Our installers and their customers are fed up with steel cage nuts in 19-inch racks: skinned fingers, lost screws, scratched front panels. I want a rack stud that goes into the rail's square hole by hand from the front, takes the equipment's ear and holds it there, with no tools either way. It has to come out again and be reused many times, without disturbing its neighbours. It mustn't conduct. If one gets stuck, the 10 mm socket or PZ2 driver that everyone carries should still undo it.

The holes are EIA-310 squares, 9.5 mm, but we find anything from 9.2 to 9.89, in sheet 1.2 to 2.2 mm thick. They sit 15.875, 15.875 and 12.7 mm apart, and neighbouring holes can both be in use. Ears are up to 3 mm thick with slots for M6 screws, 6.4 mm or wider. Some racks have a door 40 mm in front of the rail, and there may be only 16 mm free behind it. The heaviest unit is 20 kg on four studs, and whoever hangs it will let the whole weight rest on one stud for a moment. It's indoors, but the air can reach 50 °C.

Plan on 2,000,000 a year, each complete for about 15 euro cents to make. We're a plastics moulding shop: our moulds hold four cavities at most, and none has a drive to turn a core.

---

**What the rack asks**

For a 20 kg unit there are three load cases:

- **Hanging:** the whole unit on one stud, 200 N across it. Shared by four, it is 50 N each.
- **Deep unit:** a 1U unit has its outer holes 31.75 mm apart. With its weight 150 mm behind the rail and no rear support, the foot of its panel is levered forwards: each lower stud is pulled with 200 × 150 / 31.75 / 2 = 470 N, and at each upper one the ear is pressed towards the rail as hard.
- **Handling:** the fastening must yield to a finger when wanted, but not to a knock while a unit is being lifted on.

The 12.7 mm hole spacing limits everything in front of the rail to less than that in height.

**Holding in the hole, and staying there**

| Question | Option | Result |
|---|---|---|
| Spring | Straight arm, 1.3 mm thick | The shoulder must move 1.7 mm in a 9.2 hole. At 1.2% strain the arm needs √(1.5 × 1.3 × 1.7 / 0.012) = 16.6 mm, starting behind the rail: over the 16 mm |
| | **U-bend** | Folds that length into 13.6 mm |
| Spring's direction | Vertical | Up to 200 N of weight could rest on a spring that presses with a few newtons |
| | **Horizontal** | Weight goes from the body into the hole's lower edge |
| Locking | Latch alone | Soft enough for a finger, so a knock can free it |
| | **Separate washer with prongs** | Fills the gap behind the latch |
| Clamping | Flat washer on the stud's ledges | Tightens the stud against itself and leaves a 1.2 rail 1.2 mm of play |
| | **Washer with a channel over the ledges** | Presses on the rail |
| Hand grip | Wing nut, 20 mm across | Sweeps over a neighbour 12.7 mm away |
| | **Long barrel, 12 mm collar** | Gets its grip from length |

The result is three pieces: stud, lock washer and thumb nut.

**The stud in a hole that varies**

The body is 9 mm high, so it enters a 9.2 hole. Its back lies 4.6 mm from the shank's axis and bears on one edge of the hole, which keeps the shank within 0.35 mm of the centre sideways. A lip hooks 1.5 mm behind that edge. The latch catches the opposite edge with a shoulder 0.9 mm deep. The shoulder slopes so that it can swing out behind the sheet as the stud is turned square.

Two ledges, 12 mm over both, stop the stud going through. They stand 2.4 mm in front of the lip, which leaves 0.2 mm on the thickest rail.

The spring strip is 5.8 mm wide, 1.3 mm thick at the sides of the bend and 1.5 mm at its foot. I estimate 1.2% strain on entering the tightest hole, and about 11 N on the tab to push the latch right to the shank. Both are still to be tested.

**The shank**

M6 x 1 passes a 6.4 mm slot. On the thickest rail the front of a 3 mm ear is 5 mm from the shank's root. The root is 6 mm round with a small flat, with a section modulus of about 20 mm³, so 200 N gives 200 × 5 / 20 = 50 MPa. An M5 root has 12.3 mm³ and would see 81 MPa. I allow about 30 MPa for lasting load in glass-filled nylon and 110 MPa for short load once it has taken up moisture. So M6 has a factor of 2.2 on this momentary load, and M5 only 1.4, too little once the notch at the root is counted. The root is plain for 4 mm and has a 1 mm fillet.

**Clamping any rail from 1.2 to 2.2**

The washer's channel is 2.6 mm deep. Its roof clears the ledges by 1.1 mm on a 2.2 rail and by 0.1 mm on a 1.2 rail, so the nut's force runs through ear, washer and rail to the lip.

The prongs are 2.8 mm long and 2.3 mm thick at the root, which just passes behind the latch in a 9.2 hole. Four small ribs pinch the ledges by 0.12 mm a side, to keep the washer on while the unit is lifted. The channel is off-centre, so the washer fits only one way round.

**A nut for fingers first**

Over a 3 mm ear on the thickest rail, 10.5 mm of the stud lies in the nut's thread. With no ear on a 1.2 rail the stud reaches 18.5 mm into the nut, so the bore is 20.3 mm deep. Add a 2.8 mm driver recess and a 2.2 mm floor between them, and the nut is 25.3 mm long.

The hexagon is 9.8 mm across flats at its outer end and 10.0 mm ten millimetres further down, for the socket. The nose has a PZ2 recess and a slot.

**Three mouldings, nothing bought**

A metal thread insert would conduct and take a good part of 15 cents, so both threads are moulded. Four cavities mean 500,000 shots a year for each piece.

| Piece | Material | Process | What it asks of the shape |
|---|---|---|---|
| Stud | PA6-GF30: springy enough in one piece, but too weak for 200 N at the tip | Injection moulding, parted in the plane of the U, gate in the tip | Loop, lip and latch draw straight; each half forms half the thread; 0.6° draft |
| Lock washer | PP: soft on paint, lets the ribs spring | Injection moulding, parted at the flat front | Channel, pocket and prongs all open to the back; tapered prongs |
| Thumb nut | PA6-GF30: stiff thread | Injection moulding, parted at the collar, on a loose threaded core | Hexagon holds the piece while the core is unscrewed; flutes run out towards the nose |

The loose core is there because our moulds can't turn one.

**At the rack**

1. Hold the stud with its spring towards the middle of the rack, tilt the loop in, hook the lip and swing the stud square until it clicks.
2. Push the washer home.
3. Hang the unit with its ears pushed right back to the washers, then spin on the nuts, bottom ones first.

Removal runs backwards: support the unit, undo the nuts, draw the unit off, pull the washer, press the tab and tilt the stud out.

**Check against the brief**

- **By hand, from the front, reusable:** the layout needs no tools. Finger force and repeated bending are to be tested.
- **Holes 9.2 to 9.89:** met by size. With the smallest hole and the thickest rail together, the tab needs a small push to click. In the widest hole I estimate that only 0.2 mm of catch is left if the latch is knocked against the prongs; to be tested.
- **Sheet 1.2 to 2.2:** met at 2.2. At 1.2 it is met only nominally, as 0.1 mm is no more than moulding scatter; to be measured, and the channel made deeper if its roof touches the ledges.
- **Neighbours at 12.7:** met with washers 12.2 mm high. They are 0.5 mm apart when both studs sit equally low. With a 9.89 hole above a 9.2 one about 0.15 mm is left, and the washers' play on the shanks can use that up, so this pair is to be tested.
- **Ears to 3 mm, slots from 6.4:** met; the shank is 6 mm.
- **Room:** met. The set stands 31.8 mm in front of the rail with a 3 mm ear, and 13.6 mm behind it, or about 14 mm while swinging in. Pushed back to its ledges on a 1.2 rail, the stud reaches 14.8 mm.
- **Whole unit on one stud:** met on paper at the shank's root with the ear pushed back to the washer, 50 MPa at 200 N before the notch, against 110 MPa. Missed if the ear rests near the tip: 19.5 mm out, the root would see 195 MPa, and the 4.8 mm core where the thread starts 200 × 15.5 / 10.9 = 284 MPa, so the stud can snap and drop the unit. The thread must be shorter and the stud's resin stronger, worked out together for 200 N at the tip and for the latch, which a stronger resin stiffens; that costs grip in the nut and dearer material. The lip and ledges, which keep the stud from tipping, are to be tested.
- **20 kg on four studs:** for weight hanging straight down the root sees 50 × 5 / 20 = 12.5 MPa, against 30 for lasting load. But the nut's own pull can bend the shank by way of the lip, and from 30 × 10.9 / 5.35 = 61 N that alone passes 30 MPa in the thread core. The finger-tight pull must be measured, and the lip redesigned if it is higher. Missed for a deep unit without rear support, worst at 1U. There a 470 N pull puts an estimated 68 MPa behind the lip, and the lip sits 5.35 mm off the axis, so up to 2,500 N·mm can also bend the shank. That is more than its 4.8 mm thread core can bear. At 2U, with the outer holes 76.2 mm apart, the pull is still 200 × 150 / 76.2 / 2 = 197 N, and the core could see 197 × 5.35 / 10.9 = 97 MPa, against 30 for lasting load. Deep units, not only 1U ones, need rear support, a shelf or a pair of rails fixed in the rack before the unit is hung, and not by these studs alone; the studs' packing must say so, and the buyer has still to agree to that limit.
- **50 °C:** strength and creep at that heat are to be tested.
- **Not conducting:** met, all plastic. Equipment needs its own earth lead.
- **No scratches:** PP lies behind the ear, but the glass-filled nut turns on its front; to be tested.
- **Socket and PZ2:** met by size, to be gauged. Beside a nut 12.7 mm away there may be room only for the driver. They are for undoing; tighten by hand only.
- **15 cents:** not costed, which must be done before moulds are ordered. Three small mouldings, moulded threads and no metal serve it. Unscrewing 2,000,000 loose cores is the labour to watch.

Two more points are open. On a 2.2 rail the ribs overlap the ledges least, and I estimate that the washer pulls off with only 2.5 N. That is too little against a knock, so the ribs must pinch harder. I also set breaking tests of 1,530 N across and 900 N in pull. The first gives 1,530 × 2 / 20 = 153 MPa at the root and the second an estimated 130 MPa behind the lip, so I don't expect moist PA6-GF30 to pass either. The first needs a stronger resin. The second can also bend the thread core with 900 × 5.35 / 10.9 = 442 MPa, which resin alone won't cure: the pull must be held on both sides of the shank.

The model below still has the long thread, the present resin and a lip on one side only. The stud can't be released for any unit until all three are settled.

design.py (build123d, millimetres) builds the pieces and their assembly, and ends with product, the parts list, where each made piece names the folder of its shop programs. Its other words: bodies: what moves as one, the first standing still; joints: a tree, each at 0 in the pose drawn; after: joints that move first; holds_by: the pair that keeps a setting, or hand, or load; stops: copies that meet at the end of a range; order: each copy with the way it comes from, and how far; show: about six seconds of the product at work; stands: false if it is held, hung or bolted down; mounted: what a wall, door or bench holds; comes_out: pulls right out; part_of: the larger machine; limbs: a latch, tab or flap that bends as part of its piece; carries: the load of its use; yearly: how many are made in a year; spec: the ratings, loads, sizes and flows of such a product; lead: screwed in along its way; tools: tool points with their payload.

FILE: design.py
from math import ceil, cos, radians, sin, tan

from build123d import *


DRAFT, CORNER_R = 0.6, 0.2
THREAD_D, PITCH = 6, 1  # ISO metric M6 x 1, for the slots in equipment ears
RAIL_MIN, RAIL_MAX = 1.2, 2.2  # the rails that are clamped between the stud's lip and the washer's pads
RAIL_PLAY, PLAY = 0.2, 0.1  # from the thickest rail to the ledges, and between washer and stud

# Stud, upright: z = 0 under the bend of the spring, the shank on the z axis
BODY_W = 9  # enters the EIA-310 square hole of 9.5 (9.2 to 9.89)
BACK_X, FRONT_X = -4.6, 1.2  # the back lies against the hole's edge and centres the shank within 0.35
LEDGE_Z, LEDGE_T, LEDGE_R = 16, 1.3, 0.3
LEDGE_SPAN = 12
SEAT_Z = LEDGE_Z + LEDGE_T
LIP_X, LIP_Z, LIP_R = -6.1, LEDGE_Z - RAIL_MAX - RAIL_PLAY, 0.3
ROOT_L, ROOT_R = 4, 1  # the fillet lies on top of the ledges
THREAD_L, THREAD_FLATS, TIP_CHAMFER = 15.5, 4.7, 0.6
CREST_D, STUD_PITCH_D, STUD_GROOVE_D = 5.9, 5.25, 4.8  # moulded to M6 6g, its flats toward the ledges
THREAD_Z = SEAT_Z + ROOT_L
TIP_Z = THREAD_Z + THREAD_L
RIB_X, RIB_Z, RIB_R = 1.9, (13.1, 17.4), 2  # the shank runs on down the body as a flattened rib
STRIP_W = 5.8
FLARE_Z = (7, 12.4)  # here the fixed leg widens from the strip to the body
BEND_OUTSIDE, BEND_INSIDE = (-1.7, 3.3, 3.3), (-1.7, 3.5, 2)  # centre x, z and radius: thickest at the foot
BACK_LEAN, BELLY_LEAN, LEG_LEAN, LATCH_LEAN = 5, 6, 11, 25
BACK_L, BELLY_L, LEG_L = 6, 7.7, 6.3  # the straight runs from the bend
HEAD_X, HEAD_Z, HEAD_R, HEAD_BLEND = 5, 12.6, 1.8, 2.4  # round foot of the latch's wide head
HEAD_FROM, HEAD_ARC = 145, 100
# Corners of the stud's outline, (x, z), and their radii
HEEL, HEEL_R = [(LIP_X, 10.7), (LIP_X, LIP_Z), (BACK_X, LIP_Z)], (4, 4, CORNER_R, LIP_R)
BELLY, BELLY_R = (FRONT_X, 12.9), (0.6, 3)
LATCH, LATCH_R = [(3.4, 11.1), (3.9, 12.2), (4.4, 12.8), (4.7, 16)], (3, 1.4, 1.4, 1, 1.4)
TAB = [(5.7, 16.7), (6.7, 16.5), (6.5, 15.7), (5.6, 15.8)]
# The shoulder slopes along the arc on which it swings out behind the rail; the washer's prongs keep it from camming in.
SHOULDER = [(5.4, 13.2), (6.3, 12.4)]
RAMP, RAMP_R = (4.9, 10.7), 2
LATCH_FITTED, LATCH_FREED = 2.6, 10  # degrees of bend: seated in a hole of 9.5, and squeezed almost to the rib

# Lock washer: z = 0 on the pads that lie on the rail
WASHER_L, WASHER_R, ROOF_T = 15, 0.4, 0.9
WASHER_W = 12.2  # under the 12.7 between neighbouring EIA-310 holes
# The roof clears the ledges on the thinnest rail, so the nut's force goes through the pads into the rail
CHANNEL_H = SEAT_Z - LIP_Z - RAIL_MIN + PLAY
WASHER_T = CHANNEL_H + ROOF_T
GRIP_Y, GRIP_R, GRIP_TIGHT = 3.7, 0.4, 0.12  # four ribs in the channel pinch the stud and keep the washer on
BORE_D, BORE_LEAD = 6.4, 0.5  # clears the shank and the fillet at its root
PRONG_X = FRONT_X + PLAY
PRONG_L, PRONG_ROOT, PRONG_TIP, PRONG_R = 2.8, 2.3, 1.6, 0.4  # they just pass behind the latch in a hole of 9.2
PRONG_Y, PRONG_T = 3.7, 1.6  # one each side of the shank
POCKET_X, POCKET_W, THROAT_W = (PRONG_X + PRONG_ROOT, 6.6), 9.6, 4.8  # takes the latch's tab and opens into the bore
WASHER_LIFT = 7.4

# Thumb nut: z = 0 on the clamping face
NUT_L, NOSE_D = 25.3, 9
COLLAR_D, COLLAR_H, COLLAR_EDGE, COLLAR_DRAFT = 12, 2.6, 0.5, 4
HEX_AF, HEX_CORNERS = 9.8, 11.1  # at the top, within ISO 4032 M6; a 10 mm socket goes on 10 deep
HEX_TOP, HEX_CHAMFER = 22.5, 1
FLUTE_R, FLUTE_Z = 1.2, 5
SLOT_W, SLOT_H, SLOT_DRAFT = 1.5, 0.8, 7
CROSS_TOP, CROSS_TIP, CROSS_H = (5.2, 1.1), (2.4, 1), 2.8  # wings of the ISO 4757 recess for a PZ2 driver
CROSS_CORE, CROSS_DRAFT = 2.6, 8  # a square core clears the driver's four small ribs
MOUTH_D, MOUTH_L = 6.4, 3.5  # passes over the shank's plain root
MINOR_D, NUT_PITCH_D, NUT_GROOVE_D = 5, 5.4, 6.05  # moulded to M6 6H on a core that unscrews
NUT_TURNS, BLIND_L = 16, 20.3  # the thread runs on past the tip of the stud
NUT_TURN = 84

WASHER_Z = SEAT_Z - CHANNEL_H + WASHER_LIFT
NUT_Z = WASHER_Z + WASHER_T
NUT_THREAD_Z = MOUTH_L - PITCH + (THREAD_Z - NUT_Z - MOUTH_L + PITCH * (0.5 + NUT_TURN / 360)) % PITCH  # in mesh with the stud
STUD_FRAME = Rot(Y=-LATCH_LEAN)  # the stud's own axes lean the way its free leg does, only further


def on_bend(arc, angle, run=0):
    """A point (x, z) on the spring's bend, carried on by run along its tangent."""
    (x, z, radius), c, s = arc, cos(radians(angle)), sin(radians(angle))
    return (x + radius * c - run * s, z + radius * s + run * c)


def on_stud(x, y, z):
    """A point of the upright stud in the piece's own coordinates."""
    return list((STUD_FRAME * Pos(x, y, z)).position)


def thread_groove(floor_d, pitch_d, brim_d):
    """One turn of a 60 degree groove, half a pitch wide at its pitch diameter."""
    floor, brim = (PITCH / 4 + side * abs(d - pitch_d) / 2 * tan(radians(30)) for side, d in ((-1, floor_d), (1, brim_d)))
    with BuildPart() as groove:
        with BuildLine():
            turn = Helix(PITCH, PITCH, pitch_d / 2)
        with BuildSketch(Plane.XZ):
            Polygon((floor_d / 2, -floor), (brim_d / 2, -brim), (brim_d / 2, brim), (floor_d / 2, floor), align=None)
        sweep(path=turn, is_frenet=True)
    return groove.part


def make_stud():
    inner, outer = BEND_INSIDE, BEND_OUTSIDE
    back, belly, leg, top = 180 + BACK_LEAN, 180 - BELLY_LEAN, -LEG_LEAN, SEAT_Z - LEDGE_R
    r, crest, flat, body, strip = THREAD_D / 2, CREST_D / 2, THREAD_FLATS / 2, BODY_W / 2, STRIP_W / 2
    groove = thread_groove(STUD_GROOVE_D, STUD_PITCH_D, THREAD_D + 0.05)
    with BuildPart() as shank:
        with BuildSketch(Plane.XZ) as rib:
            Polygon((BACK_X, RIB_Z[0]), (RIB_X, RIB_Z[0]), (RIB_X, RIB_Z[1]), (RIB_X + r, RIB_Z[1] + r),
                    (RIB_X + r, TIP_Z), (BACK_X, TIP_Z), align=None)
            fillet(rib.vertices().group_by(Axis.Y)[0].sort_by(Axis.X)[-1], RIB_R)
        extrude(amount=body, both=True, taper=DRAFT)
        with BuildSketch(Plane.XZ):
            Polygon((0, 0), (r, 0), (r, THREAD_Z - CORNER_R), (crest, THREAD_Z), (crest, TIP_Z - TIP_CHAMFER),
                    (crest - TIP_CHAMFER, TIP_Z), (0, TIP_Z), align=None)
        revolve(axis=Axis.Z, mode=Mode.INTERSECT)
        with Locations(*[(0, 0, THREAD_Z + k * PITCH) for k in range(ceil(THREAD_L / PITCH))]):
            add(groove, mode=Mode.SUBTRACT)
        with BuildSketch(Plane.YZ):  # flats on the thread
            Polygon((flat, THREAD_Z), (flat + 1, THREAD_Z - 1), (flat + 1, TIP_Z), (flat, TIP_Z), align=None)
            mirror(about=Plane.YZ)
        extrude(amount=r, both=True, mode=Mode.SUBTRACT)
    with BuildPart() as waist:  # the spring is narrower than the body and the latch
        with BuildSketch(Plane.YZ):
            with BuildLine():
                flare = Spline((strip, FLARE_Z[0]), (body, FLARE_Z[1]), tangents=[(0, 1), (0.1, 1)])
                Polyline(flare @ 1, (body + 1, FLARE_Z[1]), (body + 1, -1), (strip, -1), flare @ 0)
            make_face()
        extrude(amount=LIP_X - 1)
        with BuildSketch(Plane(Pos(HEAD_X, 0, HEAD_Z) * Rot(Y=HEAD_FROM))):
            with BuildLine():
                blend = TangentArc((HEAD_R + HEAD_BLEND, strip), (HEAD_R, body), tangent=(-1, 0))
                Polyline(blend @ 1, (HEAD_R, body + 1), (LEDGE_Z, body + 1), (LEDGE_Z, strip), blend @ 0)
            make_face()
        revolve(axis=Axis((HEAD_X, 0, HEAD_Z), (0, -1, 0)), revolution_arc=HEAD_ARC)
        mirror(about=Plane.XZ)
    with BuildPart() as stud:
        with BuildSketch(Plane.XZ):  # lip, body, spring and latch
            with BuildLine():
                FilletPolyline(on_bend(outer, back), on_bend(outer, back, -BACK_L), *HEEL, (BACK_X, top), radius=HEEL_R)
                Line((BACK_X, top), (FRONT_X, top))
                FilletPolyline((FRONT_X, top), BELLY, on_bend(inner, belly, -BELLY_L), on_bend(inner, belly), radius=BELLY_R)
                ThreePointArc(on_bend(inner, belly), on_bend(inner, 270), on_bend(inner, leg))
                FilletPolyline(on_bend(inner, leg), on_bend(inner, leg, LEG_L), *LATCH, TAB[0], radius=LATCH_R)
                Polyline(*TAB, *SHOULDER)
                FilletPolyline(SHOULDER[1], RAMP, on_bend(outer, leg, LEG_L), on_bend(outer, leg), radius=RAMP_R)
                ThreePointArc(on_bend(outer, leg), on_bend(outer, 270), on_bend(outer, back))
            make_face()
        extrude(amount=body, taper=DRAFT)
        with BuildSketch(Plane.XZ) as ledges:
            with Locations((BACK_X, LEDGE_Z)):
                Rectangle(FRONT_X - BACK_X, LEDGE_T, align=Align.MIN)
            fillet(ledges.vertices().group_by(Axis.Y)[-1], LEDGE_R)
        extrude(amount=LEDGE_SPAN / 2, taper=DRAFT)
        fillet(stud.edges().sort_by_distance(((BACK_X + FRONT_X) / 2, -body, LEDGE_Z))[0], LEDGE_R)
        mirror(about=Plane.XZ)
        add(waist, mode=Mode.SUBTRACT)
        add(shank)
        fillet(stud.edges().sort_by_distance((-r, 0, SEAT_Z))[:2], ROOT_R)  # root of the shank
    return Part([STUD_FRAME * stud.solid()])


def round_ended(radius, length):
    """A rib or flute along z, with a ball end about the origin, that thickens by the draft."""
    with BuildPart() as rod:
        with BuildSketch(Plane.XZ):
            with BuildLine():
                end = CenterArc((0, 0), radius, -90, 90 - DRAFT)
                side = PolarLine(end @ 1, length, 90 - DRAFT)
                Polyline(side @ 1, (0, (side @ 1).Y), end @ 0)
            make_face()
        revolve(axis=Axis.Z)
    return rod.part


def make_washer():
    grip = round_ended(GRIP_R, CHANNEL_H - CORNER_R)
    with BuildPart() as washer:
        with BuildSketch(Plane.XY.offset(WASHER_T)):
            RectangleRounded(WASHER_L, WASHER_W, WASHER_R)
        extrude(amount=-WASHER_T, taper=DRAFT)
        with BuildSketch():  # channel for the ledges, pocket for the tab
            with Locations(((BACK_X + FRONT_X) / 2, 0)):
                Rectangle(FRONT_X - BACK_X + 2 * PLAY, WASHER_W + 1)
            with Locations((sum(POCKET_X) / 2, 0)):
                RectangleRounded(POCKET_X[1] - POCKET_X[0], POCKET_W, WASHER_R)
            Rectangle(sum(POCKET_X) / 2, THROAT_W, align=(Align.MIN, Align.CENTER))
        extrude(amount=CHANNEL_H, taper=DRAFT, mode=Mode.SUBTRACT)
        fillet(washer.faces().filter_by(Plane.XY).sort_by_distance((0, 0, CHANNEL_H))[0].edges().filter_by(
            lambda edge: abs(edge.center().Y) < POCKET_W / 2 + PLAY), CORNER_R)
        for y in (-PRONG_Y, PRONG_Y):  # prongs fill the gap behind the latch
            with BuildSketch():
                with Locations((PRONG_X + PRONG_ROOT / 2, y)):
                    Rectangle(PRONG_ROOT, PRONG_T)
            with BuildSketch(Plane.XY.offset(-PRONG_L)):
                with Locations((PRONG_X + PLAY + PRONG_TIP / 2, y)):
                    Rectangle(PRONG_TIP, PRONG_T - 2 * PLAY)
            loft()
        fillet(washer.edges().group_by(Axis.Z)[0], PRONG_R)
        stand_off = GRIP_R - GRIP_TIGHT - GRIP_Y * tan(radians(DRAFT))  # ribs, against the stud's drafted faces
        with Locations(*[(x, y, GRIP_R + PLAY) for x in (BACK_X - stand_off, FRONT_X + stand_off) for y in (-GRIP_Y, GRIP_Y)]):
            add(grip)
        with Locations(Pos(Z=CHANNEL_H) * Rot(X=180)):
            CounterSinkHole(BORE_D / 2, BORE_D / 2 + BORE_LEAD)
    return washer.part


def make_nut():
    slope = tan(radians(DRAFT))
    flute = round_ended(FLUTE_R, NUT_L)
    groove = thread_groove(NUT_GROOVE_D, NUT_PITCH_D, MINOR_D - 0.1)
    with BuildPart() as nut:
        with BuildSketch(Plane.XY.offset(COLLAR_EDGE)):
            RegularPolygon(HEX_AF / 2 + slope * (HEX_TOP - COLLAR_EDGE), 6, major_radius=False)
        extrude(amount=NUT_L, taper=DRAFT)
        with BuildSketch(Plane.XZ):  # blunts and chamfers the hexagon's corners
            top = HEX_CORNERS / 2
            Polygon((0, 0), (top + slope * HEX_TOP, 0), (top, HEX_TOP), (top - 2 * HEX_CHAMFER, HEX_TOP + 2 * HEX_CHAMFER),
                    (0, HEX_TOP + 2 * HEX_CHAMFER), align=None)
        revolve(axis=Axis.Z, mode=Mode.INTERSECT)
        with Locations((0, 0, FLUTE_Z + FLUTE_R)), PolarLocations(HEX_AF / 2 + slope * (HEX_TOP - FLUTE_Z), 6, start_angle=30):
            add(flute, mode=Mode.SUBTRACT)
        with BuildSketch(Plane.XZ) as barrel:  # collar, floor of the flutes and nose
            rim = COLLAR_D / 2 - tan(radians(COLLAR_DRAFT)) * (COLLAR_H - COLLAR_EDGE)
            Polygon((0, 0), (COLLAR_D / 2 - COLLAR_EDGE, 0), (COLLAR_D / 2, COLLAR_EDGE), (rim, COLLAR_H),
                    (NOSE_D / 2 + slope * (NUT_L - COLLAR_H), COLLAR_H), (NOSE_D / 2, NUT_L), (0, NUT_L), align=None)
            fillet(barrel.vertices().sort_by_distance((rim, COLLAR_H))[0], COLLAR_EDGE)
        revolve(axis=Axis.Z)
        with BuildSketch(Plane.XZ):  # tapered mouth, lead-in and blind bore
            Polygon((0, 0), (MOUTH_D / 2 + 2 * slope * MOUTH_L, 0), (MOUTH_D / 2, MOUTH_L),
                    (MINOR_D / 2, MOUTH_L + PITCH / 2), (MINOR_D / 2, BLIND_L), (0, BLIND_L), align=None)
        revolve(axis=Axis.Z, mode=Mode.SUBTRACT)
        with Locations(*[(0, 0, NUT_THREAD_Z + k * PITCH) for k in range(NUT_TURNS)]):
            add(groove, mode=Mode.SUBTRACT)
        nose = Plane.XY.offset(NUT_L)
        with BuildSketch(nose):  # driver slot
            Rectangle(COLLAR_D, SLOT_W)
        extrude(amount=-SLOT_H, taper=SLOT_DRAFT, mode=Mode.SUBTRACT)
        with BuildSketch(nose):  # cross recess: its core, then its wings
            Rectangle(CROSS_CORE, CROSS_CORE)
        extrude(amount=-CROSS_H, taper=CROSS_DRAFT, mode=Mode.SUBTRACT)
        for turn in (0, 90):
            with BuildSketch(nose):
                Rectangle(*CROSS_TOP, rotation=turn)
            with BuildSketch(nose.offset(-CROSS_H)):
                Rectangle(*CROSS_TIP, rotation=turn)
            loft(mode=Mode.SUBTRACT)
    return nut.part


if __name__ == "__main__":
    stud, washer, nut = make_stud(), make_washer(), make_nut()
    assembly = Compound(children=[
        STUD_FRAME.inverse() * stud,  # Stud-1
        Location((0, 0, WASHER_Z)) * washer,  # Lock washer-1
        Location((0, 0, NUT_Z), (0, 0, NUT_TURN)) * nut,  # Thumb nut-1
    ])

NUT_HOME = -360 * WASHER_LIFT / PITCH
NUT_OFF = 360 * (TIP_Z - NUT_Z) / PITCH
EAR_Z = LIP_Z + RAIL_MAX + WASHER_T  # front of the washer on the thickest rail, where the equipment bears
SPRING_ROOT = (-3.5, 0, 1.6)
FREE_LEG = [[on_stud(*SPRING_ROOT)[0], -BODY_W, -2], [TAB[1][0], BODY_W, TAB[0][1] + 2]]

product = {
    "name": "Tool-less rack stud",
    "yearly": 2000000,
    "pieces": {
        "Stud": {"folder": "stud", "material": "PA6-GF30", "finish": "#7d1a26 plastic",
                 "threads": [{"male": True, "d": THREAD_D, "pitch": PITCH, "from": on_stud(0, 0, THREAD_Z), "to": on_stud(0, 0, TIP_Z)}]},
        "Lock washer": {"folder": "lock_washer", "material": "PP", "finish": "#e8cf45 plastic"},
        "Thumb nut": {"folder": "thumb_nut", "material": "PA6-GF30", "finish": "black plastic"},
    },
    "bodies": {"stud": ["Stud-1"], "washer": ["Lock washer-1"], "nut": ["Thumb nut-1"]},
    # the whole U bends, and it is taken as a hinge where the fixed leg ends
    "limbs": [{"name": "latch", "of": "Stud-1", "box": FREE_LEG, "at": SPRING_ROOT, "axis": [0, -1, 0], "range": [0, LATCH_FREED]}],
    "joints": [
        # In the rack the hole's edge holds the latch in, and the rail stops the washer 0.1 to 1.1 before the ledges.
        {"name": "lock", "type": "slide", "on": "stud", "moves": "washer", "at": [0, 0, WASHER_Z], "axis": [0, 0, 1],
         "range": [-WASHER_LIFT, 0], "after": {"latch": LATCH_FITTED}, "holds_by": ["Lock washer-1", "Stud-1"]},
        # Only screwing down waits for latch and washer; in the rack, rail and ear stop the nut 1 to 4 earlier
        {"name": "tighten", "type": "screw", "on": "stud", "moves": "nut", "at": [0, 0, NUT_Z], "axis": [0, 0, 1], "pitch": PITCH,
         "range": [NUT_HOME, NUT_OFF], "after": {"latch": LATCH_FITTED, "lock": -WASHER_LIFT}, "comes_out": True},
    ],
    "stops": [
        {"joint": "lock", "at": -WASHER_LIFT, "between": ["Lock washer-1", "Stud-1"]},
        {"joint": "lock", "at": 0, "between": ["Lock washer-1", "Thumb nut-1"]},
        {"joint": "tighten", "at": NUT_HOME, "between": ["Thumb nut-1", "Lock washer-1"]},
    ],
    "order": [
        {"put": ["Stud-1"]},
        {"put": ["Lock washer-1"], "from": [0, 0, 1], "travel": 18},
        {"put": ["Thumb nut-1"], "from": [0, 0, 1], "travel": 25, "lead": PITCH, "at": [0, 0, NUT_Z]},
    ],
    "show": [
        {"move": {"latch": LATCH_FREED}, "seconds": 0.8},
        {"move": {"latch": LATCH_FITTED}, "seconds": 0.3},
        {"move": {"lock": -WASHER_LIFT}, "seconds": 1.2},
        {"move": {"tighten": NUT_HOME}, "seconds": 3.5},
    ],
    "stands": False,
    "mounted": ["Stud-1"],  # by its body, lip and ledges in the rail's square hole
    "part_of": "19-inch rack",
    # the whole 20 kg on one stud; in the rack the shank lies level and the ledges point up and down
    "carries": [{"on": ["Stud-1"], "newtons": 200, "way": [0, -1, 0], "at": [0, 0, EAR_Z]}],
    "spec": {
        "size": [WASHER_L, WASHER_W, NUT_Z + NUT_L],
        "grams": 3.7,
        "rated_kg": 20,  # equipment on four sets
        "mates": [["Stud-1", "M6"]],  # the body also mates with the EIA-310 square hole
        # nut, equipment and washer come straight off; the stud stays, or is tilted out about its lip with the latch squeezed
        "swap": {"pull": [0, 0, 1], "grip": "Thumb nut-1", "release": "latch", "tools": False, "undo": ["Thumb nut-1"]},
        "loads": [
            {"on": "Stud-1", "newtons": 1530, "way": [0, -1, 0], "at": [0, 0, EAR_Z]},  # shear
            {"on": "Thumb nut-1", "newtons": 900, "way": [0, 0, 1], "at": [0, 0, NUT_Z]},  # pull-out
            {"on": "Stud-1", "newtons": 450, "way": [0, 0, -1], "at": [0, 0, TIP_Z]},  # push-in
        ],
    },
}
